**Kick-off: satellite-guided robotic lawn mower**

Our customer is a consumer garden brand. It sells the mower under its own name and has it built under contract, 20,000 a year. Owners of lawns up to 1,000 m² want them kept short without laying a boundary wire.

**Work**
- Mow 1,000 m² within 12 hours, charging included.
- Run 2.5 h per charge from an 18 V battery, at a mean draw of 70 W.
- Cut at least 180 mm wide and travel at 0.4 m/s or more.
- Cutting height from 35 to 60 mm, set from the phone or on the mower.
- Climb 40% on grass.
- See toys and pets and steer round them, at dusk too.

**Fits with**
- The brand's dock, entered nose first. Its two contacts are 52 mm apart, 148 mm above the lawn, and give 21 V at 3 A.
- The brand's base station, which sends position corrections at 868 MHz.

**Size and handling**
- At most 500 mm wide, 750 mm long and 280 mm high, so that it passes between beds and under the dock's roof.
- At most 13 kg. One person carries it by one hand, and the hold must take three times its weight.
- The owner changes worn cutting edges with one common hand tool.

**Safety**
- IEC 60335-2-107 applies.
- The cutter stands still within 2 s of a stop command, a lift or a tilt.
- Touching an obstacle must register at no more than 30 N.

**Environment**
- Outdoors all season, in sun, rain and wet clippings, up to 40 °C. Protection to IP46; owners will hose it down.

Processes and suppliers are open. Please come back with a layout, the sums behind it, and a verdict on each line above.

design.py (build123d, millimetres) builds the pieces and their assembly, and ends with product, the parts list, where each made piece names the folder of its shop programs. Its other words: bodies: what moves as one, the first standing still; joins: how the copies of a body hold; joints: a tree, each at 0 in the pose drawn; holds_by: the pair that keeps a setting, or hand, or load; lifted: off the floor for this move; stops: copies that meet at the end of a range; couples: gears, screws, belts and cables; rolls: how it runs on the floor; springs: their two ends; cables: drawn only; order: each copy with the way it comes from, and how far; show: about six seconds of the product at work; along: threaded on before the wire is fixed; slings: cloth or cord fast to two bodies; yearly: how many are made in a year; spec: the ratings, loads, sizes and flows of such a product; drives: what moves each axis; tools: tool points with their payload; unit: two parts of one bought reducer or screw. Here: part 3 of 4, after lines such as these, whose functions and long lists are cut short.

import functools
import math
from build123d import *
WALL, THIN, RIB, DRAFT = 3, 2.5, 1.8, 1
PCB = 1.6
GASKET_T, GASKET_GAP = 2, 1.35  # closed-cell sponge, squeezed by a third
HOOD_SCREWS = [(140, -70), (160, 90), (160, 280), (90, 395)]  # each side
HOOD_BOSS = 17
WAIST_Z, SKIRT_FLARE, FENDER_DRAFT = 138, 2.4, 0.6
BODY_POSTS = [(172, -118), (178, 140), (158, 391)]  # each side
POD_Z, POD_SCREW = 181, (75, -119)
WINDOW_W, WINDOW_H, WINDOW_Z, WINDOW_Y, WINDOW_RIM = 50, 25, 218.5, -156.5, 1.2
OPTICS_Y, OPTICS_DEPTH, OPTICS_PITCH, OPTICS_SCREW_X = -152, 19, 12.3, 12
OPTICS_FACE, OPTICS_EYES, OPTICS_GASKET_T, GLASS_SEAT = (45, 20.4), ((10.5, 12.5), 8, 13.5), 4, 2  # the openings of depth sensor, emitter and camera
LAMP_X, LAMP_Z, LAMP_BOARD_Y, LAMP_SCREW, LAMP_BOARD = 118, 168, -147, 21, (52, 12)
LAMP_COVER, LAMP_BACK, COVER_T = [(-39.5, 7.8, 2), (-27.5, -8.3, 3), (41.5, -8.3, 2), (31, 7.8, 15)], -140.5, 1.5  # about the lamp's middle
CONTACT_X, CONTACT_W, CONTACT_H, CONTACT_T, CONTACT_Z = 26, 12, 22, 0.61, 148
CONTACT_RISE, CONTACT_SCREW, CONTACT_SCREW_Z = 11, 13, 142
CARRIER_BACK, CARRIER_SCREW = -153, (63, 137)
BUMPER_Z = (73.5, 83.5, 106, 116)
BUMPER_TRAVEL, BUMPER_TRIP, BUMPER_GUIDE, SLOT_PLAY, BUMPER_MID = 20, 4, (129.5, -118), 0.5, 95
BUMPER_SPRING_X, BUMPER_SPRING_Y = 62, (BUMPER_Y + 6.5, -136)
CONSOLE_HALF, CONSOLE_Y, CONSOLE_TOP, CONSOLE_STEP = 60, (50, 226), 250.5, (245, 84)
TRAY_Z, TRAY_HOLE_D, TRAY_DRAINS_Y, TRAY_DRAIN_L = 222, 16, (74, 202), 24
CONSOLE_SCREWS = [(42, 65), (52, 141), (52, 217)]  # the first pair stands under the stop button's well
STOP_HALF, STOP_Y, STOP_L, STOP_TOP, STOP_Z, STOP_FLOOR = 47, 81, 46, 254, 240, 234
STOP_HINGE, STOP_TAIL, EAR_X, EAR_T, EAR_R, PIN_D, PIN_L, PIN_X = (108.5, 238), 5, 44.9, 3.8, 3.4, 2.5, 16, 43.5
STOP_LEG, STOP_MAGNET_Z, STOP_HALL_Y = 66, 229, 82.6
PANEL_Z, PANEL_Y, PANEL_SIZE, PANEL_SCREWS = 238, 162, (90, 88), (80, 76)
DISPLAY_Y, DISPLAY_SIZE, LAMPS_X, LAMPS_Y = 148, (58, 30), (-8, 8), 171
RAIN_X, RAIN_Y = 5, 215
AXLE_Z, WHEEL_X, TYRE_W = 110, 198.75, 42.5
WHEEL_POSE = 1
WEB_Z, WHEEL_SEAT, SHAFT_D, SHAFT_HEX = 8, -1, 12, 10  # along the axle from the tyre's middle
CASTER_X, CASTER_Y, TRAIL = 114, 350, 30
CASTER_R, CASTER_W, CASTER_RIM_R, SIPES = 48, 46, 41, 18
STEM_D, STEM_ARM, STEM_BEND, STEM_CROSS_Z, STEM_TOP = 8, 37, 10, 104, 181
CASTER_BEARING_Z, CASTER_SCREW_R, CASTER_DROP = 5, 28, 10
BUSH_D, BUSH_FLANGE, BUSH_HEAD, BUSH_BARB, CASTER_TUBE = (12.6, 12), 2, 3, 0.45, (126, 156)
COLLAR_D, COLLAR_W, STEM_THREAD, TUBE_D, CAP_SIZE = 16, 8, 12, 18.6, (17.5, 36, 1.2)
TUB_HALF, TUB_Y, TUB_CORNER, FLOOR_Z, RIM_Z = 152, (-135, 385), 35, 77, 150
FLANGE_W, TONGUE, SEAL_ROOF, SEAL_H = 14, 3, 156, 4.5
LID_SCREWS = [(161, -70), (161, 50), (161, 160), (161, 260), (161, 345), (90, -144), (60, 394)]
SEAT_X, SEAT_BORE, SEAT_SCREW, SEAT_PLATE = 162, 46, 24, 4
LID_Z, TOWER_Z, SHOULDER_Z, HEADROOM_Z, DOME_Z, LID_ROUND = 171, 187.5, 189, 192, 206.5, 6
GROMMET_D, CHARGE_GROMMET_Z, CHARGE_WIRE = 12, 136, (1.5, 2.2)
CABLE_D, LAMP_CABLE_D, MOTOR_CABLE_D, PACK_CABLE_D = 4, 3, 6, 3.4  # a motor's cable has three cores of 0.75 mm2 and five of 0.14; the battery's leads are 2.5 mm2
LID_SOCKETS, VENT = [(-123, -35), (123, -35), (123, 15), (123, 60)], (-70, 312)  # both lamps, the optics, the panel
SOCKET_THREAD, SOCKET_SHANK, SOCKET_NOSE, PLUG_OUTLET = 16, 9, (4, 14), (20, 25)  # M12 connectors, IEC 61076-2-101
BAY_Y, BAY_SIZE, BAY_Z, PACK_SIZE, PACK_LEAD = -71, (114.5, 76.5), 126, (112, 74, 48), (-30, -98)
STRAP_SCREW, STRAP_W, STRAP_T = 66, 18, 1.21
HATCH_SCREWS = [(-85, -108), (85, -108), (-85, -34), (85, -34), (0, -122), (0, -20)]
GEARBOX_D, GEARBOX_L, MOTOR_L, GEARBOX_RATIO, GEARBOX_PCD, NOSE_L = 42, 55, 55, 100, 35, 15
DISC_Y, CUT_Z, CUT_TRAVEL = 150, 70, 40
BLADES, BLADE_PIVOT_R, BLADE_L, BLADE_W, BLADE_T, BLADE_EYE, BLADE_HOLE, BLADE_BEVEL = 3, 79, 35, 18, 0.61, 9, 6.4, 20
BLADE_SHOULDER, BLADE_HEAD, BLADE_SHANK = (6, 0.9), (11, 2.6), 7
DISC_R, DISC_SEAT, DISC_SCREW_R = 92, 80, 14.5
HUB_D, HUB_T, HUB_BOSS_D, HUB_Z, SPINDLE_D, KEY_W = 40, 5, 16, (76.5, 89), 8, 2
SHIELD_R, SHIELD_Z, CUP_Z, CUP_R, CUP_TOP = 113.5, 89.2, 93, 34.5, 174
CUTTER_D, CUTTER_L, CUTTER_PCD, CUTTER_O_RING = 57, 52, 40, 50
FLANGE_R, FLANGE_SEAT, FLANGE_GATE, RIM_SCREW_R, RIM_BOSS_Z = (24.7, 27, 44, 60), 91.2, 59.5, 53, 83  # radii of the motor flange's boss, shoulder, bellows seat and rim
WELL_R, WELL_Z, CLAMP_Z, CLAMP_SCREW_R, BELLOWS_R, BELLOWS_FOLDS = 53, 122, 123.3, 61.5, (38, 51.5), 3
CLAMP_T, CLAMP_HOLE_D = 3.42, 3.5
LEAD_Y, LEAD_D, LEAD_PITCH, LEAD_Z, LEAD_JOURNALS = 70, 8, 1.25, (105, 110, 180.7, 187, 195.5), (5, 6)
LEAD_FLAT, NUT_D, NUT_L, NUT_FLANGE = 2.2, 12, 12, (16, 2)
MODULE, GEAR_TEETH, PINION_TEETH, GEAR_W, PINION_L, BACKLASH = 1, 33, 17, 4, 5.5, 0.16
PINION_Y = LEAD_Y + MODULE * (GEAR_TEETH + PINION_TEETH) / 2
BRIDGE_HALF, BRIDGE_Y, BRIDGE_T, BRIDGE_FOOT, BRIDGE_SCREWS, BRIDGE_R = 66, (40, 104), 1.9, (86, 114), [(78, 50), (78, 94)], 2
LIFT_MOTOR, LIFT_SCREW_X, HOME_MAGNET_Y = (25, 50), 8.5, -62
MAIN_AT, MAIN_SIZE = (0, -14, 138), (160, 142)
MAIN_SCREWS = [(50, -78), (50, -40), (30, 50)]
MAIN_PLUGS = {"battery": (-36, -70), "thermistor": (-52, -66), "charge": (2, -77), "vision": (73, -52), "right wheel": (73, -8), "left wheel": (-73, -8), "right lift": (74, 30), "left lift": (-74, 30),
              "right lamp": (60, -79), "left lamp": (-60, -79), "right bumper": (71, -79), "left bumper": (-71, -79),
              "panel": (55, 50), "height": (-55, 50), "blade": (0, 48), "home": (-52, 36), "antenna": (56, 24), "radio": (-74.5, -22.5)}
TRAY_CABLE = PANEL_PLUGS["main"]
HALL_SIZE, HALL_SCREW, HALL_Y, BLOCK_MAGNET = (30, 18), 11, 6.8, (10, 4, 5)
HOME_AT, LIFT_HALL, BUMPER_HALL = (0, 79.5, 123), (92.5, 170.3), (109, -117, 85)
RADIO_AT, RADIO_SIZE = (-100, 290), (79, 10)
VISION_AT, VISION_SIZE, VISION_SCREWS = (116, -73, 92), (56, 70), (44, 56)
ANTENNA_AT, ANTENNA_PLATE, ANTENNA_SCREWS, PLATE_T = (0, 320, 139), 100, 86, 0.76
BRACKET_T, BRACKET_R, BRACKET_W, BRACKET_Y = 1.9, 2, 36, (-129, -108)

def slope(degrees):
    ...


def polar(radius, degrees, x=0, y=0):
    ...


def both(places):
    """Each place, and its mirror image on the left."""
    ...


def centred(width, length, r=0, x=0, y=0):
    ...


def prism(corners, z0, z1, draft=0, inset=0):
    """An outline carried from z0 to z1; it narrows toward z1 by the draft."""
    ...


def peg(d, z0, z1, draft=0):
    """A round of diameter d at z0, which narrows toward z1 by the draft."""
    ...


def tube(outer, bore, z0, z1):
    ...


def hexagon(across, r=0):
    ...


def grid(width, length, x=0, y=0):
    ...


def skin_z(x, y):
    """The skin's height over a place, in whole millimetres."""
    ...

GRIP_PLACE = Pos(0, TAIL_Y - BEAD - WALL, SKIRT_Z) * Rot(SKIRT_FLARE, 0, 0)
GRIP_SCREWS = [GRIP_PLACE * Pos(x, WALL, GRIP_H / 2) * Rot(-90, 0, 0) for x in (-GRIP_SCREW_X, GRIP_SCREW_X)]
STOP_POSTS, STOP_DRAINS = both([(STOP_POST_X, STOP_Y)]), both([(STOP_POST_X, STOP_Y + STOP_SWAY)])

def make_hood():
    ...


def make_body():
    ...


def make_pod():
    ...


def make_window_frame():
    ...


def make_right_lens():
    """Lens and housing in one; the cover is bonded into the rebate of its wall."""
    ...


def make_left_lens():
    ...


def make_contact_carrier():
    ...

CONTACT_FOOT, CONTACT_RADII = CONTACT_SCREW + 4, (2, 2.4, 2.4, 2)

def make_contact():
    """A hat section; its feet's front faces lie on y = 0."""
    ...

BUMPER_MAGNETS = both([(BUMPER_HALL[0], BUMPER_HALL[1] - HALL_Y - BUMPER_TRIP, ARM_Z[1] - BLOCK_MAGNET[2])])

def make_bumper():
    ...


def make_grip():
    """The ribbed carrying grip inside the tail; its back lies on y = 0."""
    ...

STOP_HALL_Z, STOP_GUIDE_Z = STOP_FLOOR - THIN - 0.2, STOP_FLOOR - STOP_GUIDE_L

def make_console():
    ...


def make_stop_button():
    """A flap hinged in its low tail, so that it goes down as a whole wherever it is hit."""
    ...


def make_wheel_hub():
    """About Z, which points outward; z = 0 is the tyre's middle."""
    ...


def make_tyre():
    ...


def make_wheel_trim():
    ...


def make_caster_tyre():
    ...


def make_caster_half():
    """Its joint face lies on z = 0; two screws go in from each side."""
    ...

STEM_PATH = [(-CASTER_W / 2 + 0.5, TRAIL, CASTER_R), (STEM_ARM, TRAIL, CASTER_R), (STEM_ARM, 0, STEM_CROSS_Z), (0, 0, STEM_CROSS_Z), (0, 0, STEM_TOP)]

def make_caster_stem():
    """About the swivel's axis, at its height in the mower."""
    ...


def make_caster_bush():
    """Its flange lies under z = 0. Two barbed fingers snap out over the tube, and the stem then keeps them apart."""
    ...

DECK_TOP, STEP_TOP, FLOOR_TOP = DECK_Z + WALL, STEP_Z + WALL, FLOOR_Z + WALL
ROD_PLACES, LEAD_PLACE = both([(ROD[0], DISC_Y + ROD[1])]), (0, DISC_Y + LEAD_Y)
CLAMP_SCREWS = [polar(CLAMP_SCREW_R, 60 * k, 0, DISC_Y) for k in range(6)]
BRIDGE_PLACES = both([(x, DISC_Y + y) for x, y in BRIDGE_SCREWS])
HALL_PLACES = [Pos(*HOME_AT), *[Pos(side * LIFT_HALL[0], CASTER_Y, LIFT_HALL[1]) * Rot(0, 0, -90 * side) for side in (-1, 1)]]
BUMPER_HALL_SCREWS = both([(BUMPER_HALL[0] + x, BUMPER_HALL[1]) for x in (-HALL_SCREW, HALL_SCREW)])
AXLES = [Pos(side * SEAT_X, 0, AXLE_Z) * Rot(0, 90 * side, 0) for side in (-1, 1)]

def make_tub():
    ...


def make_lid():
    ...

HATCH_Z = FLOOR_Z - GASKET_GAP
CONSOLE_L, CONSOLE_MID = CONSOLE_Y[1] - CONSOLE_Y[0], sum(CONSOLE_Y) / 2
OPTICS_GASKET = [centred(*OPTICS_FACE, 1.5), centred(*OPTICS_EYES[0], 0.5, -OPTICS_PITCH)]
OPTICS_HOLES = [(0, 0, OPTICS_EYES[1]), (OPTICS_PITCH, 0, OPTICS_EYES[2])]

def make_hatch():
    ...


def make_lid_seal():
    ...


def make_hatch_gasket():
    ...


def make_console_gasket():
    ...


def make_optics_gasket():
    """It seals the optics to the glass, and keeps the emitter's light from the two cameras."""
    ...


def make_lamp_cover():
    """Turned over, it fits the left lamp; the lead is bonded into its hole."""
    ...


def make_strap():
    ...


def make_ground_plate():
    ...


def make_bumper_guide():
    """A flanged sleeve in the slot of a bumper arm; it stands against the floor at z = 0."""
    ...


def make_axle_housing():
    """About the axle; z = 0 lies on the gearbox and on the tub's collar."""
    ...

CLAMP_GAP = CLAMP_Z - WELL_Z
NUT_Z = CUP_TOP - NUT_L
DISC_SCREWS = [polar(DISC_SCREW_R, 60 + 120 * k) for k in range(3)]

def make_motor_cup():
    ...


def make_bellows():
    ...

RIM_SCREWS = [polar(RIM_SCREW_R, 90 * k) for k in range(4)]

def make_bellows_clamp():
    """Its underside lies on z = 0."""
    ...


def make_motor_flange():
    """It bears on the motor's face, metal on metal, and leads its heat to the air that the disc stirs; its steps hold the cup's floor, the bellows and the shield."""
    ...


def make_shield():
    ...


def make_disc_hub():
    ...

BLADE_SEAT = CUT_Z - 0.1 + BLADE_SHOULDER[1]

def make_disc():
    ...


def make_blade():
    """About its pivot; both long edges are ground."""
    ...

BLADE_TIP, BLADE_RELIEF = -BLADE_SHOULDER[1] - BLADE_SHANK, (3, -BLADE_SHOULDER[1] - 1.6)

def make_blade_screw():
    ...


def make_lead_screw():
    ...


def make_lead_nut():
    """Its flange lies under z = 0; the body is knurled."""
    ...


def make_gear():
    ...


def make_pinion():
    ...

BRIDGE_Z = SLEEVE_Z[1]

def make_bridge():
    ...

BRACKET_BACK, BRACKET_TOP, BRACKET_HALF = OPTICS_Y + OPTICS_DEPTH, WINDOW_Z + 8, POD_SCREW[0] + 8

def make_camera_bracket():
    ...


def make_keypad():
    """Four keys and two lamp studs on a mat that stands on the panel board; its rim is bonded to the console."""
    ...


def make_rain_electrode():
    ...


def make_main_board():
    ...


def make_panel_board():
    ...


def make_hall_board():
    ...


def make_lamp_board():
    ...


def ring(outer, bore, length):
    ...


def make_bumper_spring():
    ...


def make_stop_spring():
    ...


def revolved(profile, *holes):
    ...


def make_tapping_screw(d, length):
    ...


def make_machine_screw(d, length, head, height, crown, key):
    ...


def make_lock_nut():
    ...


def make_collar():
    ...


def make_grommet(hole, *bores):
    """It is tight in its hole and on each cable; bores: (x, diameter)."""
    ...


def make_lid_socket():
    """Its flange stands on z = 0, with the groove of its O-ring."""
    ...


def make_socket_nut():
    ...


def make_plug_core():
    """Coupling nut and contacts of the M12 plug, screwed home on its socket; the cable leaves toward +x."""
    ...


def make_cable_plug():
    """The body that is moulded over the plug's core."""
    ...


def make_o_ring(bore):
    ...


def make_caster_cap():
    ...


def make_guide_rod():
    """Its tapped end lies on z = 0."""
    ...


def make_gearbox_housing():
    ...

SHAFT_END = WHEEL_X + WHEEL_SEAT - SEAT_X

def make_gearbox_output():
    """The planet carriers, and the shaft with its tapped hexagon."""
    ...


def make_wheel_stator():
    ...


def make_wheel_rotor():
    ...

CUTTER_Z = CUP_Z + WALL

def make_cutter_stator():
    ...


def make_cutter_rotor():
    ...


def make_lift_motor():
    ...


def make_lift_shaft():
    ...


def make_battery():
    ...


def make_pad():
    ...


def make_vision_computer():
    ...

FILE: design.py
def make_optics():
    """Depth sensor, emitter and colour camera in one sealed case; its face lies on z = 0."""
    with BuildPart() as optics:
        add(prism(OPTICS_GASKET[0], -OPTICS_DEPTH, 0))
        add([prism(OPTICS_GASKET[1], -1.5, 1), *(Pos(x, y) * peg(d, -1.5, 1) for x, y, d in OPTICS_HOLES)], mode=Mode.SUBTRACT)
        add(prism(centred(5.6, 9.5, 0.5, -OPTICS_PITCH - 0.4), -2, -0.6))
        with Locations(*both([(OPTICS_SCREW_X, 0)])):
            add(peg(3, -OPTICS_DEPTH, 6 - OPTICS_DEPTH), mode=Mode.SUBTRACT)
    return optics.part


def make_eye(d, height):
    return revolved([(0, 0), (d / 2, 0), (d / 2, height * 0.6), (d / 4, height), (0, height)])


def make_slab(width, length, r, thickness):
    with BuildPart() as slab:
        with BuildSketch():
            RectangleRounded(width, length, r)
        extrude(amount=thickness)
    return slab.part


# ---- Places

ABOVE, BELOW, FORE, AFT = Rot(0, 0, 0), Rot(180, 0, 0), Rot(90, 0, 0), Rot(-90, 0, 0)  # the side on which a screw's head stands


def spots(places, z, side=ABOVE):
    return [Pos(x, y, z) * side for x, y in places]


def fronts(places, y, side=FORE):
    return [Pos(x, y, z) * side for x, z in places]


DECK = Pos(0, DISC_Y)
DRIVES = [Pos(side * SEAT_X, 0, AXLE_Z) * Rot(WHEEL_POSE, 0, 0) * Rot(0, 90 * side, 0) for side in (-1, 1)]
WHEELS = [drive * Pos(0, 0, WHEEL_X - SEAT_X) for drive in DRIVES]
SWIVELS = spots(both([(CASTER_X, CASTER_Y)]), 0)
CASTERS = [swivel * Pos(0, TRAIL, CASTER_R) * Rot(0, 90, 0) for swivel in SWIVELS]
HALVES = [caster * flip for caster in CASTERS for flip in (ABOVE, Rot(0, 0, 90) * BELOW)]
LIFT_MAGNET_Z = CASTER_TUBE[1] + BUSH_HEAD + CASTER_DROP
COLLAR_Z = (CASTER_TUBE[0] - BUSH_FLANGE - COLLAR_W, LIFT_MAGNET_Z + 3)
COLLARS = [place for swivel, caster in zip(SWIVELS, CASTERS) for place in (caster * Pos(0, 0, CASTER_BEARING_Z + 7), *[swivel * Pos(0, 0, z) * Rot(0, 0, -90) for z in COLLAR_Z])]
BLADE_PLACES = [DECK * Rot(0, 0, 360 * k / BLADES) * Pos(BLADE_PIVOT_R, 0) for k in range(BLADES)]
HALL_BOARDS = HALL_PLACES + [Pos(0, STOP_HALL_Y, STOP_HALL_Z) * BELOW]
BUMPER_BOARDS = spots(both([BUMPER_HALL[:2]]), BUMPER_HALL[2] + PCB, BELOW)
LAMP_COVERS = [Pos(-LAMP_X, LAMP_BACK - COVER_T, LAMP_Z) * Rot(0, 0, 180) * FORE, Pos(LAMP_X, LAMP_BACK, LAMP_Z) * FORE]
OPTICS = Pos(0, OPTICS_Y, WINDOW_Z) * FORE
WINDOW = Pos(0, WINDOW_Y, WINDOW_Z) * FORE
OPTICS_GAP = OPTICS_Y - WINDOW_Y - GLASS_SEAT
SOCKETS = [Pos(x, y, LID_Z) * Rot(0, 0, 180 * (x > 0)) for x, y in LID_SOCKETS]  # their plugs point inward
SHIELD_SCREWS = [DECK * Pos(*polar(CUTTER_PCD / 2, 45 + 90 * k), FLANGE_SEAT) * BELOW for k in range(4)]
GASKET_SINK = (GASKET_T - GASKET_GAP) / 2
PACK_TOP = FLOOR_Z + PACK_SIZE[2]

if __name__ == "__main__":
    screw, medium_screw, small_screw, tiny_screw = (make_tapping_screw(*size) for size in [(3.9, 13), (2.9, 13), (2.9, 9.5), (2.2, 6.5)])
    button_m4x8, button_m4x12 = (make_machine_screw(4, length, 7.6, 2.2, 3.1, 2.5) for length in (8, 12))
    button_m6, cap_m3 = make_machine_screw(6, 16, 10.5, 3.3, 4.2, 4), make_machine_screw(3, 10, 5.5, 3, 5, 2.5)
    pan_m3, pan_m3x8 = (make_machine_screw(3, length, 5.6, 2.4, 3.2, 2) for length in (6, 8))
    set_screw = revolved([(0, -4), (1.5, -4), (2, -3.5), (2, 0), (0, 0)], prism(hexagon(2), -1.5, 0))
    sunk_screw = revolved([(0, -13), (0.4, -13), (1.95, -10), (1.95, -1.9), (3.75, -0.1), (0, -0.1)], prism(hexagon(2.7), -1.4, 0))
    rod, button_m5, insert, cap = make_guide_rod(), make_machine_screw(5, 8, 9.5, 2.75, 3.8, 3), tube(5, 4, -6, 0), make_caster_cap()
    inner_608, outer_608, inner_6901, outer_6901 = ring(12.5, 8, 7), ring(22, 12.6, 7), ring(15.8, 12, 6), ring(24, 15.9, 6)
    lip_seal = revolved([(SHAFT_D / 2, 3), (7.5, 1), (7.5, 3.5), (9.5, 3.5), (9.5, 0), (11, 0), (11, 5), (7, 5)])
    wheel_washer, wide_washer, stop_washer = ring(12, 6.4, 1.6), ring(12, 4.3, 1), ring(9, 3.2, 0.8)
    lift_magnet, block_magnet = ring(15, STEM_D + 0.1, 3), prism(centred(*BLOCK_MAGNET[:2]), 0, BLOCK_MAGNET[2])
    hinge_pin = revolved([(0, 0), (PIN_D / 2 - 0.15, 0), (PIN_D / 2, 0.4), (PIN_D / 2, PIN_L - 0.4), (PIN_D / 2 - 0.15, PIN_L), (0, PIN_L)])
    lid_socket, socket_ring, socket_nut, plug_core, cable_plug = make_lid_socket(), make_o_ring(SOCKET_THREAD), make_socket_nut(), make_plug_core(), make_cable_plug()
    top_bush = revolved([(3.02, -1), (6, -1), (6, 0), (4.02, 0), (4.02, 3), (3.02, 3)])
    vent = revolved([(0, -7), (5.4, -7), (6.4, -3.2), (6.4, -THIN), (5.95, -THIN), (5.95, 0), (8.5, 0), (8.5, 4), (7, 5.5), (0, 5.5)], peg(9.6, -8, -0.5))
    housing, gearbox, output, stator, rotor, o_ring = make_axle_housing(), make_gearbox_housing(), make_gearbox_output(), make_wheel_stator(), make_wheel_rotor(), make_o_ring(SEAT_BORE)
    hub, tyre, trim = make_wheel_hub(), make_tyre(), make_wheel_trim()
    stem, half, caster_tyre, bush, collar, lock_nut, spacer = make_caster_stem(), make_caster_half(), make_caster_tyre(), make_caster_bush(), make_collar(), make_lock_nut(), ring(12, 8.2, 2 * CASTER_BEARING_Z)
    blade, blade_screw, contact, guide, electrode, lamp_cover = make_blade(), make_blade_screw(), make_contact(), make_bumper_guide(), make_rain_electrode(), make_lamp_cover()
    hall_board, lamp_board, bumper_spring, stop_spring = make_hall_board(), make_lamp_board(), make_bumper_spring(), make_stop_spring()

    assembly = Compound(children=[
        Pos() * make_tub(),  # Tub-1
        Pos() * make_lid(),  # Lid-1
        Pos(0, sum(TUB_Y) / 2, (RIM_Z + TONGUE + SEAL_ROOF - SEAL_H) / 2) * make_lid_seal(),  # Lid seal-1
        *[place * screw for place in spots(both(LID_SCREWS), RIM_Z + WALL)],  # Lid screw
        *[place * lid_socket for place in SOCKETS],  # Lid socket
        *[place * Pos(0, 0, 0.775) * socket_ring for place in SOCKETS],  # Socket O-ring
        *[place * Pos(0, 0, -THIN) * BELOW * socket_nut for place in SOCKETS],  # Socket nut
        *[place * plug_core for place in SOCKETS],  # Plug core
        *[place * cable_plug for place in SOCKETS],  # Cable plug
        Pos(0, TUB_Y[0] + 0.5, CHARGE_GROMMET_Z) * AFT * make_grommet(GROMMET_D, *both([CHARGE_WIRE])),  # Twin grommet-1
        Pos(*VENT, LID_Z) * vent,  # Vent-1

        Pos(0, BAY_Y, FLOOR_Z) * make_battery(),  # Battery-1
        Pos(0, BAY_Y, PACK_TOP) * make_pad(),  # Battery pad-1
        Pos(0, BAY_Y, FLOOR_Z - STRAP_T) * make_strap(),  # Battery strap-1
        *[place * small_screw for place in spots(both([(STRAP_SCREW, BAY_Y)]), FLOOR_Z - STRAP_T, BELOW)],  # Strap screw
        Pos(0, BAY_Y, HATCH_Z - GASKET_SINK) * make_hatch_gasket(),  # Hatch gasket-1
        Pos() * make_hatch(),  # Hatch-1
        *[place * screw for place in spots(HATCH_SCREWS, HATCH_Z - WALL, BELOW)],  # Hatch screw

        *[axle * housing for axle in AXLES],  # Axle housing
        *[axle * Pos(0, 0, -1.35) * o_ring for axle in AXLES],  # Housing O-ring
        *[axle * place * screw for axle in AXLES for place in spots(grid(2 * SEAT_SCREW, 2 * SEAT_SCREW), SEAT_PLATE)],  # Housing screw
        *[axle * Pos(0, 0, 2) * outer_6901 for axle in AXLES],  # Axle bearing outer ring
        *[axle * Pos(0, 0, 2) * inner_6901 for axle in AXLES],  # Axle bearing inner ring
        *[axle * Pos(0, 0, 10) * lip_seal for axle in AXLES],  # Shaft seal
        *[axle * gearbox for axle in AXLES],  # Gearbox housing
        *[drive * output for drive in DRIVES],  # Gearbox output
        *[axle * stator for axle in AXLES],  # Wheel motor stator
        *[axle * rotor for axle in AXLES],  # Wheel motor rotor
        *[axle * Pos(*polar(GEARBOX_PCD / 2, 90 * k), SEAT_PLATE) * cap_m3 for axle in AXLES for k in range(4)],  # Gearbox screw
        *[wheel * hub for wheel in WHEELS],  # Wheel hub

        *[wheel * tyre for wheel in WHEELS],  # Tyre
        *[wheel * trim for wheel in WHEELS],  # Wheel trim
        *[wheel * Pos(0, 0, WHEEL_SEAT + WALL) * wheel_washer for wheel in WHEELS],  # Wheel washer
        *[wheel * Pos(0, 0, WHEEL_SEAT + WALL + 1.6) * button_m6 for wheel in WHEELS],  # Wheel screw

        *[swivel * Pos(0, 0, CASTER_TUBE[0]) * bush for swivel in SWIVELS],  # Caster bush
        *[swivel * Pos(0, 0, STEM_TOP + 1 - CAP_SIZE[1]) * cap for swivel in SWIVELS],  # Caster cap
        *[swivel * stem for swivel in SWIVELS],  # Caster stem
        *[place * collar for place in COLLARS],  # Collar
        *[place * Pos(COLLAR_D / 2, 0, COLLAR_W / 2) * Rot(0, 90, 0) * set_screw for place in COLLARS],  # Collar screw
        *[swivel * Pos(0, 0, LIFT_MAGNET_Z) * lift_magnet for swivel in SWIVELS],  # Lift magnet
        *[place * half for place in HALVES],  # Caster half
        *[caster * caster_tyre for caster in CASTERS],  # Caster tyre
        *[place * Pos(x, 0, WALL) * medium_screw for place in HALVES for x in (-CASTER_SCREW_R, CASTER_SCREW_R)],  # Caster screw
        *[place * Pos(0, 0, CASTER_BEARING_Z) * outer_608 for place in HALVES],  # Caster bearing outer ring
        *[place * Pos(0, 0, CASTER_BEARING_Z) * inner_608 for place in HALVES],  # Caster bearing inner ring
        *[caster * Pos(0, 0, -CASTER_BEARING_Z) * spacer for caster in CASTERS],  # Caster spacer
        *[caster * BELOW * Pos(0, 0, CASTER_BEARING_Z + 7) * lock_nut for caster in CASTERS],  # Caster nut

        DECK * make_bellows(),  # Bellows-1
        DECK * Pos(0, 0, CLAMP_Z) * make_bellows_clamp(),  # Bellows clamp-1
        *[place * small_screw for place in spots(CLAMP_SCREWS, CLAMP_Z + CLAMP_T)],  # Clamp screw
        DECK * make_motor_cup(),  # Motor cup-1
        DECK * Pos(0, 0, CUTTER_Z - 0.775) * make_o_ring(CUTTER_O_RING),  # Motor O-ring-1
        DECK * make_cutter_stator(),  # Blade motor stator-1
        DECK * make_cutter_rotor(),  # Blade motor rotor-1
        DECK * make_motor_flange(),  # Motor flange-1
        DECK * make_shield(),  # Shield-1
        *[DECK * place * pan_m3x8 for place in spots(RIM_SCREWS, CUP_Z - CLAMP_GAP)],  # Rim screw
        *[place * button_m4x12 for place in SHIELD_SCREWS],  # Shield screw
        DECK * make_disc_hub(),  # Disc hub-1
        DECK * Pos(0, 0, HUB_Z[0] - 1) * wide_washer,  # Hub washer-1
        DECK * Pos(0, 0, HUB_Z[0] - 1) * BELOW * button_m4x8,  # Hub screw-1
        DECK * make_disc(),  # Disc-1
        *[DECK * place * button_m4x8 for place in spots(DISC_SCREWS, DISC_SEAT - WALL, BELOW)],  # Disc screw
        *[place * Pos(0, 0, BLADE_SEAT) * BELOW * insert for place in BLADE_PLACES],  # Blade insert
        *[place * Pos(0, 0, CUT_Z) * blade for place in BLADE_PLACES],  # Blade
        *[place * Pos(0, 0, BLADE_SEAT - BLADE_SHOULDER[1]) * BELOW * blade_screw for place in BLADE_PLACES],  # Blade screw

        *[place * rod for place in spots(ROD_PLACES, BRIDGE_Z)],  # Guide rod
        *[place * button_m5 for place in spots(ROD_PLACES, BRIDGE_Z + BRIDGE_T)],  # Rod screw
        Pos(*LEAD_PLACE) * make_lead_screw(),  # Lead screw-1
        Pos(*LEAD_PLACE, NUT_Z) * make_lead_nut(),  # Lead nut-1
        Pos(*LEAD_PLACE, LEAD_Z[0]) * ring(16, 8.6, 5),  # Screw bearing outer ring-1
        Pos(*LEAD_PLACE, LEAD_Z[0]) * ring(8.5, 5, 5),  # Screw bearing inner ring-1
        Pos(*LEAD_PLACE, BRIDGE_Z) * top_bush,  # Screw bush-1
        DECK * make_bridge(),  # Bridge-1
        *[place * screw for place in spots(BRIDGE_PLACES, BRIDGE_FOOT[1] + BRIDGE_T)],  # Bridge screw
        DECK * Pos(0, PINION_Y, BRIDGE_Z) * make_lift_motor(),  # Height motor-1
        DECK * Pos(0, PINION_Y, BRIDGE_Z) * make_lift_shaft(),  # Height motor shaft-1
        *[DECK * place * pan_m3 for place in spots(both([(LIFT_SCREW_X, PINION_Y)]), BRIDGE_Z + BRIDGE_T)],  # Height motor screw
        DECK * Pos(0, PINION_Y, LEAD_Z[3]) * make_pinion(),  # Pinion-1
        DECK * Pos(0, PINION_Y, LEAD_Z[3] + PINION_L) * ring(9.8, 3.95, 0.8),  # Pinion retainer-1
        Pos(*LEAD_PLACE, LEAD_Z[3]) * make_gear(),  # Gear-1
        Pos(*LEAD_PLACE, LEAD_Z[3] + GEAR_W + 2) * ring(12, LEAD_JOURNALS[1] - 0.08, 0.8),  # Gear retainer-1
        DECK * Pos(0, HOME_MAGNET_Y, CUP_TOP - WALL) * peg(6, 0, 3),  # Home magnet-1

        Pos(*MAIN_AT) * make_main_board(),  # Main board-1
        *[place * small_screw for place in spots(both(MAIN_SCREWS), MAIN_AT[2] + PCB)],  # Main board screw
        *[place * hall_board for place in HALL_BOARDS + BUMPER_BOARDS],  # Hall board
        *[place * Pos(x, 0, PCB) * tiny_screw for place in HALL_BOARDS for x in (-HALL_SCREW, HALL_SCREW)],  # Hall board screw
        *[place * tiny_screw for place in spots(BUMPER_HALL_SCREWS, BUMPER_HALL[2] + PCB)],  # Bumper board screw
        Pos(*VISION_AT) * make_vision_computer(),  # Vision computer-1
        *[place * small_screw for place in spots(grid(*VISION_SCREWS, *VISION_AT[:2]), VISION_AT[2] + 2)],  # Computer screw
        Pos(*ANTENNA_AT) * make_ground_plate(),  # Ground plate-1
        *[place * small_screw for place in spots(grid(ANTENNA_SCREWS, ANTENNA_SCREWS, *ANTENNA_AT[:2]), ANTENNA_AT[2] + PLATE_T)],  # Plate screw
        Pos(*ANTENNA_AT) * Pos(0, 0, PLATE_T) * revolved([(0, 0), (30, 0), (30, 10), (26, 16, 3), (0, 16)]),  # Antenna-1
        Pos(*RADIO_AT, STEP_TOP) * make_slab(*RADIO_SIZE, 1, 1),  # Radio antenna-1

        Pos() * make_contact_carrier(),  # Contact carrier-1
        *[place * screw for place in fronts(both([CARRIER_SCREW]), CARRIER_BACK - WALL)],  # Carrier screw
        *[Pos(x, CARRIER_BACK, CONTACT_Z) * contact for x in (-CONTACT_X, CONTACT_X)],  # Charging contact
        *[place * tiny_screw for place in fronts(both([(CONTACT_X + x, CONTACT_SCREW_Z) for x in (-CONTACT_SCREW, CONTACT_SCREW)]), CARRIER_BACK + CONTACT_T, AFT)],  # Contact screw

        Pos() * make_bumper(),  # Bumper-1
        *[Pos(*place) * block_magnet for place in BUMPER_MAGNETS],  # Bumper magnet
        *[place * bumper_spring for place in fronts(both([(BUMPER_SPRING_X, BUMPER_MID)]), BUMPER_SPRING_Y[1])],  # Bumper spring
        *[place * guide for place in spots(both([BUMPER_GUIDE]), FLOOR_Z)],  # Bumper guide
        *[place * screw for place in spots(both([BUMPER_GUIDE]), BUMPER_Z[0] - 1.6, BELOW)],  # Guide screw

        Pos() * make_body(),  # Body-1
        *[place * screw for place in spots(both(BODY_POSTS), RIM_Z - WALL + 0.2, BELOW)],  # Body screw
        GRIP_PLACE * make_grip(),  # Rear grip-1
        *[place * sunk_screw for place in GRIP_SCREWS],  # Grip screw
        Pos() * make_left_lens(),  # Left lens-1
        Pos() * make_right_lens(),  # Right lens-1
        *[place * lamp_board for place in fronts(both([(LAMP_X, LAMP_Z)]), LAMP_BOARD_Y + PCB)],  # Lamp board
        *[place * tiny_screw for place in fronts(both([(LAMP_X + x, LAMP_Z) for x in (-LAMP_SCREW, LAMP_SCREW)]), LAMP_BOARD_Y + PCB, AFT)],  # Lamp screw
        *[place * lamp_cover for place in LAMP_COVERS],  # Lamp cover
        Pos() * make_hood(),  # Hood-1
        *[Pos(x, y, skin_z(x, y) - HOOD_BOSS - WALL) * BELOW * screw for x, y in both(HOOD_SCREWS)],  # Hood screw
        Pos() * make_pod(),  # Sensor pod-1
        *[place * screw for place in spots(both([POD_SCREW]), POD_Z - BRACKET_T, BELOW)],  # Pod screw
        WINDOW * make_window_frame(),  # Window frame-1
        WINDOW * Pos(0, 0, -GLASS_SEAT) * make_slab(WINDOW_W - 2 * WINDOW_RIM - 0.2, WINDOW_H - 2 * WINDOW_RIM - 0.2, 1.2, 1.8),  # Sensor window-1
        Pos() * make_camera_bracket(),  # Camera bracket-1
        OPTICS * make_optics(),  # Optical module-1
        OPTICS * Pos(0, 0, (OPTICS_GAP - OPTICS_GASKET_T) / 2) * make_optics_gasket(),  # Optics gasket-1
        OPTICS * Pos(-OPTICS_PITCH - 0.4, 0, -0.6) * make_eye(2.8, 0.6),  # Depth lens-1
        OPTICS * Pos(0, 0, -1.5) * make_eye(5.6, 1.2),  # Emitter lens-1
        OPTICS * Pos(OPTICS_PITCH, 0, -1.5) * make_eye(10, 1.6),  # Camera lens-1
        *[place * pan_m3 for place in fronts(both([(OPTICS_SCREW_X, WINDOW_Z)]), BRACKET_BACK + BRACKET_T, AFT)],  # Optics screw

        Pos() * make_console(),  # Console-1
        Pos(0, CONSOLE_MID, TRAY_Z - GASKET_SINK) * make_console_gasket(),  # Console gasket-1
        *[place * medium_screw for place in spots(both(CONSOLE_SCREWS), TRAY_Z - WALL, BELOW)],  # Console screw
        Pos(*TRAY_CABLE, TRAY_Z - 0.25) * BELOW * make_grommet(TRAY_HOLE_D, (0, CABLE_D)),  # Grommet-1
        Pos(0, PANEL_Y, PANEL_Z) * make_panel_board(),  # Panel board-1
        *[place * small_screw for place in spots(grid(*PANEL_SCREWS, 0, PANEL_Y), PANEL_Z, BELOW)],  # Panel screw
        Pos() * make_keypad(),  # Keypad-1
        Pos(0, DISPLAY_Y, PANEL_Z + PCB) * make_slab(DISPLAY_SIZE[0] + 4, DISPLAY_SIZE[1] + 4, 1, 8),  # Display-1
        Pos(0, DISPLAY_Y, CONSOLE_TOP - 1) * make_slab(DISPLAY_SIZE[0] + 6, DISPLAY_SIZE[1] + 6, 3, 1),  # Display glass-1
        *[place * electrode for place in spots(both([(RAIN_X, RAIN_Y)]), CONSOLE_TOP)],  # Rain electrode
        Pos() * make_stop_button(),  # Stop button-1
        Pos(0, STOP_LEG, STOP_MAGNET_Z) * block_magnet,  # Stop magnet-1
        *[Pos(side * PIN_X, *STOP_HINGE) * Rot(0, 90 * side, 0) * hinge_pin for side in (-1, 1)],  # Hinge pin
        *[place * stop_spring for place in spots(STOP_POSTS, STOP_FLOOR)],  # Stop spring
        *[place * stop_washer for place in spots(STOP_POSTS, STOP_GUIDE_Z, BELOW)],  # Stop washer
        *[place * small_screw for place in spots(STOP_POSTS, STOP_GUIDE_Z - 0.8, BELOW)],  # Stop screw
    ])


# ---- The product

def named(piece, *numbers):
    """The names of these copies of a piece."""
    return [f"{piece}-{k}" for k in numbers]


def every(piece, count):
    return named(piece, *range(1, count + 1))


def made(material, finish, **more):
    return {"material": material, "finish": finish, **more}


def bought(name, finish=None, material=None, grams=None, **more):
    return {"bought": name, **{key: value for key, value in (("finish", finish), ("material", material), ("grams", grams)) if value}, **more}


def stainless(name):
    return bought(name, "stainless steel", "stainless steel 304")


def thread(d, pitch, start, end, male=False):
    return {"male": male, "d": d, "pitch": pitch, "from": list(start), "to": list(end)}


def put(copies, way=None, travel=30, **more):
    return {"put": [copies] if isinstance(copies, str) else copies, **({"from": list(way), "travel": travel} if way else {}), **more}


def group(name, *steps):
    return {"group": name, "steps": list(steps)}


def cable(d, finish, *corners, moving=(None, 0)):
    """A cable through corners, bent on a radius of a little over three diameters; moving: the body that carries its first so many points."""
    points = [Vector(corner) for corner in corners]
    ways = [(b - a).normalized() for a, b in zip(points, points[1:])]
    through = [(points[0], ways[0])]
    for point, u, v in zip(points[1:], ways, ways[1:]):
        run = 3.25 * d * math.tan(math.radians(u.get_angle(v)) / 2)
        through += [(point - u * run, u), (point + v * run, v)]
    through.append((points[-1], ways[-1]))
    return {"d": d, "finish": finish, "through": [[moving[0] if k < moving[1] else "chassis", [round(c, 2) for c in point], [round(c, 3) for c in way]] for k, (point, way) in enumerate(through)]}


def plug(name, over=160, shift=0):
    """The last two corners of a cable that comes down into a socket of the main board."""
    x, y = MAIN_PLUGS[name]
    return (x + shift, y, over), (x + shift, y, MAIN_AT[2] + PCB + 6)


UP, DOWN, FRONT, REAR, LEFT, RIGHT = (0, 0, 1), (0, 0, -1), (0, -1, 0), (0, 1, 0), (-1, 0, 0), (1, 0, 0)
SIDES = [("left", 1, -1), ("right", 2, 1)]  # as seen from the front: name, copy, sign of x
GREY, BLACK, DARK = "#8b8c8e plastic", "#2b2c2e plastic", "#1b1b1c plastic"
GEARMOTOR = "brushless planetary gearbox motor 42 mm, 18 V 30 W, 100:1, 4.5 N m, with Hall sensors"
CUTTER_MOTOR = "brushless motor 57 mm, 18 V 80 W, 3000 rpm, with Hall sensors, sealed bearings and keyed shaft"
HEIGHT_MOTOR = "gear motor 25 mm, 18 V 3 W, 300 rpm, 0.08 N m, with encoder"
OPTICAL_MODULE = "sealed depth and colour camera module 5 V 1.5 W"
M12_PLUG = "angled M12 plug IP67, moulded on its cable"
SCREW_TURN = 360 / LEAD_PITCH  # degrees a millimetre

MADE = {
    "Tub": made("ABS", DARK), "Lid": made("ABS", DARK),
    "Hatch": made("ABS", DARK), "Hatch gasket": made("foam", "black rubber"), "Battery strap": made("stainless steel 304", "stainless steel"),
    "Axle housing": made("PA6-GF30", DARK), "Wheel hub": made("PA6-GF30", BLACK), "Tyre": made("TPE", "black rubber"), "Wheel trim": made("ASA", "#1f7f9f plastic"),
    "Caster bush": made("acetal (POM)", DARK), "Caster half": made("PP", DARK), "Caster tyre": made("TPE", "black rubber"),
    "Caster stem": made("stainless steel 304", "blackened steel", threads=[thread(STEM_D, 1.25, STEM_PATH[0], Vector(STEM_PATH[0]) + (STEM_THREAD, 0, 0), True)]),
    "Bellows": made("rubber EPDM", "black rubber"), "Bellows clamp": made("aluminium 5052-H32", "aluminium"), "Motor cup": made("PA6-GF30", BLACK), "Shield": made("PP", DARK),
    "Motor flange": made("aluminium A380", "aluminium", threads=[thread(3, 0.5, (*place, SHIELD_Z), (*place, RIM_BOSS_Z)) for place in RIM_SCREWS]),
    "Disc hub": made("aluminium 6061-T6", "aluminium", threads=[thread(4, 0.7, (*place, DISC_SEAT), (*place, DISC_SEAT + HUB_T)) for place in DISC_SCREWS]),
    "Disc": made("PA6-GF30", BLACK), "Blade": made("stainless steel 420", "stainless steel"),
    "Blade screw": made("stainless steel 304", "stainless steel", threads=[thread(4, 0.7, (0, 0, BLADE_TIP), (0, 0, BLADE_RELIEF[1]), True)]),
    "Lead screw": made("stainless steel 304", "stainless steel", threads=[thread(LEAD_D, LEAD_PITCH, (0, 0, LEAD_Z[1]), (0, 0, LEAD_Z[2]), True)]),
    "Lead nut": made("brass C360", "brass", threads=[thread(LEAD_D, LEAD_PITCH, (0, 0, -NUT_FLANGE[1]), (0, 0, NUT_L))]),
    "Bridge": made("galvanised steel DX51D", "zinc steel"), "Pinion": made("PA6", "white plastic"), "Gear": made("acetal (POM)", "white plastic"),
    "Main board": made("FR4", "green plastic"), "Hall board": made("FR4", "green plastic"),
    "Panel board": made("FR4", "green plastic"), "Lamp board": made("FR4", "white plastic"), "Ground plate": made("galvanised steel DX51D", "zinc steel"),
    "Contact carrier": made("ASA", BLACK), "Charging contact": made("phosphor bronze", "nickel"),
    "Bumper": made("PP", BLACK), "Bumper spring": made("stainless steel 304", "stainless steel"), "Bumper guide": made("acetal (POM)", DARK),
    "Body": made("ASA", BLACK), "Rear grip": made("ASA", DARK), "Left lens": made("PC", "#f6f6f8 plastic"), "Right lens": made("PC", "#f6f6f8 plastic"),
    "Lamp cover": made("PC", "#f6f6f8 plastic"), "Optics gasket": made("foam", "#909193 plastic"),
    "Hood": made("ASA", GREY), "Sensor pod": made("ASA", GREY), "Window frame": made("ASA", DARK), "Camera bracket": made("galvanised steel DX51D", "zinc steel"),
    "Console": made("ASA", BLACK), "Console gasket": made("foam", "black rubber"), "Keypad": made("TPE", "#9a9c9e plastic"),
    "Rain electrode": made("stainless steel 304", "stainless steel"), "Stop button": made("ASA", "#e8191c plastic"), "Stop spring": made("stainless steel 304", "stainless steel"),
}

BOUGHT = {
    **{f"{use} screw": stainless("TAPPING 3.9x13") for use in ("Lid", "Hatch", "Housing", "Bridge", "Carrier", "Guide", "Body", "Hood", "Pod")},
    "Grip screw": {**stainless("countersunk tapping screw ISO 14586, 3.9 x 13"), "threads": [thread(3.9, -1.3, (0, 0, -2), (0, 0, -13), True)]},
    "Gearbox screw": {**stainless("socket cap sealing screw M3 x 10, with an O-ring in the underside of its head"), "threads": [thread(3, 0.5, (0, 0, 0), (0, 0, -10), True)]},
    **{f"{use} screw": stainless("TAPPING 2.9x13") for use in ("Caster", "Console")},
    **{f"{use} screw": stainless("TAPPING 2.9x9.5") for use in ("Strap", "Clamp", "Main board", "Computer", "Plate", "Panel", "Stop")},
    **{f"{use} screw": stainless("TAPPING 2.2x6.5") for use in ("Hall board", "Bumper board", "Contact", "Lamp")},
    "Rod screw": stainless("ISO7380 M5x8"), "Wheel screw": stainless("ISO7380 M6x16"), "Wheel washer": stainless("ISO7089 M6"), "Collar screw": stainless("ISO4026 M4x4"),
    "Caster nut": stainless("ISO7040 M8"), "Shield screw": stainless("ISO7380 M4x12"), "Hub screw": stainless("ISO7380 M4x8"), "Disc screw": stainless("ISO7380 M4x8"),
    "Height motor screw": stainless("ISO7045 M3x6"), "Optics screw": stainless("ISO7045 M3x6"), "Rim screw": stainless("ISO7045 M3x8"),
    "Hinge pin": stainless("ISO2338 2.5x16"), "Hub washer": stainless("wide washer DIN 9021, 4.3 x 12 x 1"),
    "Stop washer": stainless("wide washer DIN 9021, 3.2 x 9 x 0.8"), "Caster spacer": stainless("bearing spacer 8.2 x 12 x 10"),
    "Collar": {**stainless("shaft collar DIN 705 A8"), "threads": [thread(4, 0.7, (COLLAR_D / 2, 0, COLLAR_W / 2), (STEM_D / 2, 0, COLLAR_W / 2))]},
    "Guide rod": {**stainless("dowel pin ISO 8733, 8 x 80, tapped M5"), "threads": [thread(5, 0.8, (0, 0, 0), (0, 0, -10))]},
    "Blade insert": bought("INSERT M4x6"), "Home magnet": bought("MAGNET 6x3"),
    "Housing O-ring": bought(f"ORING {SEAT_BORE}x2", "black rubber", "rubber NBR"), "Motor O-ring": bought(f"ORING {CUTTER_O_RING}x2", "black rubber", "rubber NBR"),
    **{f"{use} bearing {part} ring": bought(name, "steel", "steel") for use, name in (("Axle", "BEARING 6901"), ("Caster", "ball bearing 608-2RS"), ("Screw", "ball bearing 625-2RS")) for part in ("inner", "outer")},
    "Shaft seal": bought("radial shaft seal 12 x 22 x 5", "black rubber", "rubber NBR", 3), "Lift magnet": bought("ring magnet N35, 15 x 8.1 x 3", "nickel", "steel", 3),
    **{f"{use} magnet": bought("block magnet N35, 10 x 5 x 4, magnetised through the 4, north face marked", "nickel", "steel") for use in ("Bumper", "Stop")},
    "Lid socket": bought("sealed M12 panel socket IP67, coded for its cable, with leads and a keyed plug", "nickel", "brass", 18,
                         threads=[thread(SOCKET_THREAD, 1.5, (0, 0, 0), (0, 0, -SOCKET_SHANK), True), thread(12, 1, (0, 0, SOCKET_NOSE[0]), (0, 0, SOCKET_NOSE[1]), True)]),
    "Socket nut": bought("lock nut M16 x 1.5, 20 across flats, 3 thick", "nickel", "brass", threads=[thread(SOCKET_THREAD, 1.5, (0, 0, 0), (0, 0, 3))]),
    "Cable plug": bought(M12_PLUG, BLACK, "TPU", 4), "Plug core": bought(M12_PLUG, "nickel", "brass", 10, threads=[thread(12, 1, (0, 0, SOCKET_NOSE[0] + 2), (0, 0, SOCKET_NOSE[1]))]),
    "Socket O-ring": bought(f"ORING {SOCKET_THREAD}x2", "black rubber", "rubber NBR"),
    **{f"{use} retainer": bought(f"push-on retaining clip for a {d} mm shaft", "blackened steel", "spring steel") for use, d in (("Gear", 6), ("Pinion", 4))},
    "Caster cap": bought("push-on rubber end cap, 17.5 inside, 36 deep", "black rubber", "rubber EPDM"), "Screw bush": bought("flanged polymer bush 6 x 8 x 4", "#d8c070 plastic", "acetal (POM)"),
    "Lid seal": bought("closed-cell EPDM sponge cord 4.5 x 4.5, 1.6 m, butt-glued into a ring", "black rubber", "foam"),
    "Twin grommet": bought("sealing grommet for a 12 mm hole and two wires of 2.2", "black rubber", "rubber EPDM"),
    "Grommet": bought("split sealing grommet for a 16 mm hole and a cable of 4", "black rubber", "rubber EPDM"), "Vent": bought("snap-in membrane vent 12 mm with seal, IP67", BLACK, "PA6", 2),
    "Gearbox housing": bought(GEARMOTOR, "steel", "steel", 260, threads=[thread(3, 0.5, (*polar(GEARBOX_PCD / 2, 90 * k), 0), (*polar(GEARBOX_PCD / 2, 90 * k), -8)) for k in range(4)]),
    "Gearbox output": bought(GEARMOTOR, "steel", "steel", 190, threads=[thread(6, 1, (0, 0, SHAFT_END), (0, 0, SHAFT_END - 15))]),
    "Wheel motor stator": bought(GEARMOTOR, "black paint", "steel", 270), "Wheel motor rotor": bought(GEARMOTOR, "steel", "steel", 90),
    "Blade motor stator": bought(CUTTER_MOTOR, "aluminium", "aluminium", 420, threads=[thread(4, 0.7, (*polar(CUTTER_PCD / 2, 45 + 90 * k), CUTTER_Z), (*polar(CUTTER_PCD / 2, 45 + 90 * k), CUTTER_Z + 9)) for k in range(4)]),
    "Blade motor rotor": bought(CUTTER_MOTOR, "steel", "steel", 180, threads=[thread(4, 0.7, (0, 0, HUB_Z[0] + 0.5), (0, 0, HUB_Z[0] + 11.5))]),
    "Height motor": bought(HEIGHT_MOTOR, "steel", "steel", 90, threads=[thread(3, 0.5, (x, 0, 0), (x, 0, -6)) for x in (-LIFT_SCREW_X, LIFT_SCREW_X)]),
    "Height motor shaft": bought(HEIGHT_MOTOR, "steel", "steel", 5),
    "Battery": bought("lithium-ion battery pack 5S2P 21700, 18 V 10 Ah, with protection board and thermistor", "#24406e plastic", "ABS", 860),
    "Battery pad": bought("self-adhesive foam pad 90 x 30 x 1.5", "black rubber", "foam"),
    "Vision computer": bought("fanless vision computer 5 V 5 W with CAN", "aluminium", "aluminium", 85),
    "Antenna": bought("active L1/L2 satellite patch antenna 3.3 V, self-adhesive", "white plastic", "ABS", 70),
    "Radio antenna": bought("self-adhesive strip antenna 868 MHz, 79 x 10, with coaxial lead", "black plastic", "FR4", 2),
    "Optical module": bought(OPTICAL_MODULE, "#909193 plastic", "aluminium", 28, threads=[thread(3, 0.5, (x, 0, -OPTICS_DEPTH), (x, 0, 6 - OPTICS_DEPTH)) for x in (-OPTICS_SCREW_X, OPTICS_SCREW_X)]),
    **{f"{use} lens": bought(OPTICAL_MODULE, "#c9b49a plastic", "glass") for use in ("Depth", "Emitter", "Camera")},
    "Sensor window": bought("toughened glass 47.4 x 22.4 x 1.8", "clear", "glass"), "Display glass": bought("toughened glass 64 x 36 x 1", "clear", "glass"),
    "Display": bought("graphic LCD module 128 x 64, 3.3 V, I2C", "#4d6a78 plastic", "glass", 16),
}


def pair(piece, k):
    """The two copies of a piece that belong to side k."""
    return named(piece, 2 * k - 1, 2 * k)


def four(piece, k):
    return named(piece, *range(4 * k - 3, 4 * k + 1))


def drive_steps(side, k, sign):
    out, inward = (sign, 0, 0), (-sign, 0, 0)
    return [
        group(f"{side} drive", put(f"Axle housing-{k}"), put([f"Axle bearing outer ring-{k}", f"Axle bearing inner ring-{k}"], inward, 20),
              put([f"{part}-{k}" for part in ("Gearbox housing", "Gearbox output", "Wheel motor stator", "Wheel motor rotor")], inward, 50), put(four("Gearbox screw", k), out),
              put(f"Shaft seal-{k}", out, 40), put(f"Housing O-ring-{k}", inward, 130)),
        put(f"@{side} drive", out, 140), put(four("Housing screw", k), out)]


def caster_steps(side, k):
    axle, lower, upper = (3 * k - 2, 3 * k - 1, 3 * k)
    rings = [[f"Caster bearing {part} ring-{n}" for part in ("outer", "inner")] for n in (2 * k - 1, 2 * k)]
    halves, screws = pair("Caster half", k), four("Caster screw", k)
    return [
        group(f"{side} caster half", put(halves[1]), put(rings[1], RIGHT, 20)),
        group(f"{side} caster wheel", put(halves[0]), put(rings[0], LEFT, 20), put(f"Caster spacer-{k}", LEFT, 20), put(f"Caster tyre-{k}", LEFT, 60), put(f"@{side} caster half", LEFT, 50),
              put(screws[:2], RIGHT, 40), put(screws[2:], LEFT, 40)),
        group(f"{side} caster", put(f"Caster stem-{k}"), put(f"Collar-{axle}", LEFT, 50), put(f"Collar screw-{axle}", DOWN, 10), put(f"Collar-{lower}", UP, 70), put(f"Collar screw-{lower}", FRONT, 10),
              put(f"@{side} caster wheel", LEFT, 60), put(f"Caster nut-{k}", LEFT)),
        put(f"@{side} caster", DOWN, 110), put(f"Lift magnet-{k}", UP, 20), put(f"Collar-{upper}", UP, 20), put(f"Collar screw-{upper}", FRONT, 10), put(f"Caster cap-{k}", UP, 45)]


def wheel_steps(side, k, sign):
    out = (sign, 0, 0)
    return [group(f"{side} wheel", put(f"Wheel hub-{k}"), put(f"Tyre-{k}", in_place="poured")),  # injected over the hub
            put(f"@{side} wheel", out, 60), put(f"Wheel washer-{k}", out), put(f"Wheel screw-{k}", out, 40), put(f"Wheel trim-{k}", out)]


def lamp_steps(side, k):
    return group(f"{side} lamp", put(f"{side.title()} lens-1"), put(f"Lamp board-{k}", REAR, 10), put(named("Lamp screw", k, k + 2), REAR, 15), put(f"Lamp cover-{k}", REAR, 10))


ORDER = [
    put("Tub-1"), put(every("Caster bush", 2), DOWN, 90), put("Twin grommet-1", REAR, 10),
    put(every("Guide rod", 2), UP, 60),
    put("Bellows-1", UP, 110), put("Bellows clamp-1", UP, 80), put(every("Clamp screw", 6), UP),
    put(named("Hall board", 1, 2, 3), UP, 40), put(every("Hall board screw", 6), UP, 15),
    group("lead screw", put("Lead screw-1"), put(["Screw bearing outer ring-1", "Screw bearing inner ring-1"], DOWN, 10)),  # the bearing is pressed on by its inner ring, with the screw's top on the anvil
    put("@lead screw", UP, 60),  # a sleeve round the screw presses the outer ring into the tub
    group("cutter", put("Motor cup-1"), put("Lead nut-1", DOWN), put("Home magnet-1", DOWN, 10), put("Motor O-ring-1", UP, 100), put(["Blade motor stator-1", "Blade motor rotor-1"], UP, 110)),
    put("@cutter", UP, 130),  # onto the rods; the screw is turned by its flat and draws the nut down
    group("bridge", put("Bridge-1"), put("Screw bush-1", DOWN, 20), put(["Height motor-1", "Height motor shaft-1"], DOWN, 90), put(every("Height motor screw", 2), UP, 20), put("Pinion-1", UP, 15),
          put("Pinion retainer-1", UP, 10)),
    put("@bridge", UP, 100), put(every("Bridge screw", 4), UP), put(every("Rod screw", 2), UP), put("Gear-1", UP, 15), put("Gear retainer-1", UP, 10),
    group("shield", put("Motor flange-1"), put("Shield-1", UP, 30), put(every("Rim screw", 4), UP, 15)),
    put("@shield", DOWN, 40), put(every("Shield screw", 4), DOWN), put("Disc hub-1", DOWN), put("Hub washer-1", DOWN, 10), put("Hub screw-1", DOWN, 20),
    group("disc", put("Disc-1"), put(every("Blade insert", BLADES), DOWN, 10), put(every("Blade", BLADES), DOWN, 10), put(every("Blade screw", BLADES), DOWN, 15)),
    put("@disc", DOWN, 20), put(every("Disc screw", 3), DOWN, 20),
    *[step for side, k, sign in SIDES for step in drive_steps(side, k, sign)],
    *[step for side, k, _ in SIDES for step in caster_steps(side, k)],
    put(named("Hall board", 5, 6), UP, 80), put(every("Bumper board screw", 4), UP, 15), put("Radio antenna-1", UP, 40), put("Vision computer-1", UP, 70), put(every("Computer screw", 4), UP),
    put("Main board-1", UP, 40), put(every("Main board screw", 6), UP), put("Ground plate-1", UP, 40), put(every("Plate screw", 4), UP), put("Antenna-1", UP),
    group("contacts", put("Contact carrier-1"), put(every("Charging contact", 2), REAR, 20), put(every("Contact screw", 4), REAR, 15)),
    put("@contacts", FRONT, 20), put(every("Carrier screw", 2), FRONT),
    *[group(f"socket {k}", put(f"Lid socket-{k}"), put(f"Socket O-ring-{k}", DOWN, 15)) for k in range(1, 5)],
    group("lid", put("Lid-1"), *[put(f"@socket {k}", UP, 20) for k in range(1, 5)], put(every("Socket nut", 4), DOWN, 15), put("Vent-1", UP, 15), put("Lid seal-1", DOWN, 15)),
    put("@lid", UP, 60), put(every("Lid screw", 14), UP),
    group("battery", put("Battery-1"), put("Battery pad-1", UP, 10)),
    put("@battery", DOWN, 70), put("Battery strap-1", DOWN, 10), put(every("Strap screw", 2), DOWN, 20), put("Hatch gasket-1", DOWN, 10), put("Hatch-1", DOWN, 15), put(every("Hatch screw", 6), DOWN),
    group("stop button", put("Stop button-1"), put("Stop magnet-1", DOWN, 15)),
    group("panel", put("Panel board-1"), put("Display-1", UP, 10)),
    group("console", put("Console-1"), put("Display glass-1", UP, 10), put(every("Rain electrode", 2), UP, 15), put(every("Stop spring", 2), UP), put("@stop button", UP),
          put("Hinge pin-1", LEFT, 20), put("Hinge pin-2", RIGHT, 20), put(every("Stop washer", 2), DOWN, 15), put(every("Stop screw", 2), DOWN, 20), put("Hall board-4", DOWN, 15), put(named("Hall board screw", 7, 8), DOWN, 15),
          put("Keypad-1", DOWN), put("@panel", DOWN), put(every("Panel screw", 4), DOWN)),
    group("pod", put("Sensor pod-1"), put("Window frame-1", FRONT, 15), put("Sensor window-1", FRONT, 15)),
    group("optics", put("Camera bracket-1"), put(["Optical module-1", "Depth lens-1", "Emitter lens-1", "Camera lens-1"], FRONT, 10), put(every("Optics screw", 2), REAR, 15),
          put("Optics gasket-1", FRONT, 10)),
    *[lamp_steps(side, k) for side, k, _ in SIDES],
    group("body", put("Body-1"), put("@left lamp", REAR, 25), put("@right lamp", REAR, 25), put("Rear grip-1", FRONT), put(every("Grip screw", 2), (0, 1, slope(SKIRT_FLARE)))),

    group("shell", put("Hood-1"), put("Console gasket-1", UP), put("@console", UP), put(every("Console screw", 6), DOWN), put("Grommet-1", DOWN, 10),
          put("@pod", DOWN, 70), put("@optics", path=[[0, 3, 0], [0, 0, -70]]), put(every("Pod screw", 2), DOWN), put("@body", DOWN, 130), put(every("Hood screw", 8), DOWN)),
    *[put([f"Plug core-{k}", f"Cable plug-{k}"], UP, 15) for k in range(1, 5)], put("@shell", UP, 180), put(every("Body screw", 6), DOWN),
    group("bumper", put("Bumper-1"), put(every("Bumper magnet", 2), UP, 10)),
    put(every("Bumper spring", 2), FRONT, 40), put("@bumper", FRONT, 150), put(every("Bumper guide", 2), DOWN, 15), put(every("Guide screw", 2), DOWN),
    *[step for side, k, sign in SIDES for step in wheel_steps(side, k, sign)],
]

# Supply rails
#   battery 18 V (21 V full), on an XT60 plug and through the main board's 20 A fuse; its thermistor has a plug of its own
#   charge 21 V 3 A from the two nose contacts, through a 5 A fuse, a shunt and two transistors; the controller opens them by voltage, current and the pack's temperature, and the contacts are dead off the dock
#   motor rail 18 V, 10 A with all motors at their rating and 17 A at their peaks: precharged through 47 ohms, then behind a 30 A relay, which opens 2 s after a stop, when the motors have been braked
#   5 V 3 A from a step-down converter, which battery or dock feeds, whichever is higher: vision computer and optics 1.3 A, headlights 0.15 A behind a resetting fuse, the motors' Hall sensors, relay coil; the power key or the dock starts it, and the controller holds it on
#   3.3 V 0.8 A from a regulator: controller, RTK receiver and antenna, both radios, inertial sensor, stop logic, panel board, Hall switches
# Loads and inputs
#   wheel motors, 2.1 A rated and 4.2 A peak each: a three-phase driver each, limited to that peak; one 8-core cable for phases and Hall sensors
#   blade motor, 5.3 A rated and 8 A peak: the same, with a loop in its cable for the stroke; a resistor brakes it at 6.5 A, then the driver shorts it, and the disc stands after 1.6 s
#   height motor, 0.3 A: an H-bridge limited to 0.43 A; one 6-core cable with its encoder; the home Hall board on a 4-core cable
#   stop button: its Hall board, by way of the panel board; each of its two switches clears a latch, which brakes the brushless motors and opens the relay until the start key is pressed
#   lift Hall boards: 4-core cables; both casters down for 0.3 s, or the tilt switch at 35 degrees, clear a latch too. The controller judges one caster, and a raised nose by the inertial sensor; a watchdog stops all if it hangs
#   bumper Hall boards: 4-core cables to the controller; headlights: a switch on the main board and a 2-core cable each
#   rain electrodes (on crimped push-on sockets), keys and display: the panel board, on one 10-core cable whose plug passes the tray's hole
#   optical module: one cable to the vision computer, which has supply and CAN from the main board; satellite antenna and the 868 MHz antenna for the base station's corrections: coaxial cables
# The four cables of the shell lie in loops on the lid and are plugged into it from outside; the sockets' leads and the battery's have slack to lift the lid and draw the pack. Plugs on the boards are not drawn
LOOP_Z, SOCKET_FOOT = LID_Z + PLUG_OUTLET[1], LID_Z - SOCKET_SHANK
OUTLETS = [(x - math.copysign(PLUG_OUTLET[0], x), y, LOOP_Z) for x, y in LID_SOCKETS]
VISION_SOCKETS = [(VISION_AT[0], VISION_AT[1] + side * VISION_SCREWS[1] / 2) for side in (-1, 1)]
CABLES = [
    *[cable(d, colour, (PACK_LEAD[0] + 4 * side, PACK_LEAD[1], PACK_TOP + 6), (PACK_LEAD[0] + 4 * side, PACK_LEAD[1], 164), (3.5 * side - 5.5, -66, 166), (3.5 * side - 5.5, 3.5 * side - 14, z),
            (MAIN_PLUGS[name][0] - 3.6 * side, 3.5 * side - 14, z), *plug(name, z, -3.6 * side))
      for d, colour, side, name, z in ((PACK_CABLE_D, "red plastic", -1, "battery", 180), (1.6, "white plastic", 0, "thermistor", 184), (PACK_CABLE_D, "black plastic", 1, "battery", 180))],
    *[cable(CHARGE_WIRE[1], colour, (side * (CONTACT_X - CONTACT_FOOT + 0.5), CARRIER_BACK + 1.7, CONTACT_SCREW_Z - 2),
            *[(side * CHARGE_WIRE[0], y, z) for y, z in ((CARRIER_BACK + 1.7, CHARGE_GROMMET_Z), (-100, CHARGE_GROMMET_Z), (-100, 158))], *plug("charge", 158, 2 * side))
      for side, colour in ((-1, "black plastic"), (1, "red plastic"))],
    *[cable(CABLE_D, "grey plastic", *[(sign * x, y, BUMPER_HALL[2] - 2.1) for x, y in ((BUMPER_HALL[0], BUMPER_HALL[1] + HALL_SIZE[1] / 2), (BUMPER_HALL[0], -86), (78, -86))], (sign * 78, -107, 136), (sign * 78, -107, 165),
            *plug(f"{side} bumper", 165)) for side, _, sign in SIDES],
    *[cable(LAMP_CABLE_D, "black rubber", *[(sign * LAMP_X, y, z) for y, z in ((LAMP_BOARD_Y + PCB, LAMP_Z), (-135, LAMP_Z), (-105, LOOP_Z))], (sign * 100, -70, LOOP_Z), (sign * 30, -70, LOOP_Z),
            (sign * 30, outlet[1], LOOP_Z), outlet) for (_, _, sign), outlet in zip(SIDES, OUTLETS)],
    *[cable(LAMP_CABLE_D, "grey plastic", (x, y, SOCKET_FOOT), (x, y, 146), (x, -120, 146), (MAIN_PLUGS[f"{side} lamp"][0], -120, 160), *plug(f"{side} lamp")) for (side, _, _), (x, y) in zip(SIDES, LID_SOCKETS)],
    cable(CABLE_D, "black rubber", (0, BRACKET_BACK, WINDOW_Z), (0, -102, WINDOW_Z), (0, -102, 175), (78, -102, 175), (86, -90, 201), (80, -55, 201), (10, -55, 201), (10, OUTLETS[2][1], LOOP_Z), OUTLETS[2]),
    cable(CABLE_D, "grey plastic", (*LID_SOCKETS[2], SOCKET_FOOT), (*LID_SOCKETS[2], 137), (138, -30, 137), (138, -85, 130), (104, -85, 130), (*VISION_SOCKETS[1], 130), (*VISION_SOCKETS[1], VISION_AT[2] + 10)),
    cable(CABLE_D, "grey plastic", (*VISION_SOCKETS[0], VISION_AT[2] + 10), (*VISION_SOCKETS[0], 164), *plug("vision", 164)),
    *[cable(MOTOR_CABLE_D, "black rubber", *[(sign * x, y, AXLE_Z) for x, y in ((SEAT_X - GEARBOX_L - MOTOR_L, 0), (31, 0), (31, 40), (93, 40))], (sign * 93, 40, 180), *plug(f"{side} wheel", 180))
      for side, _, sign in SIDES],
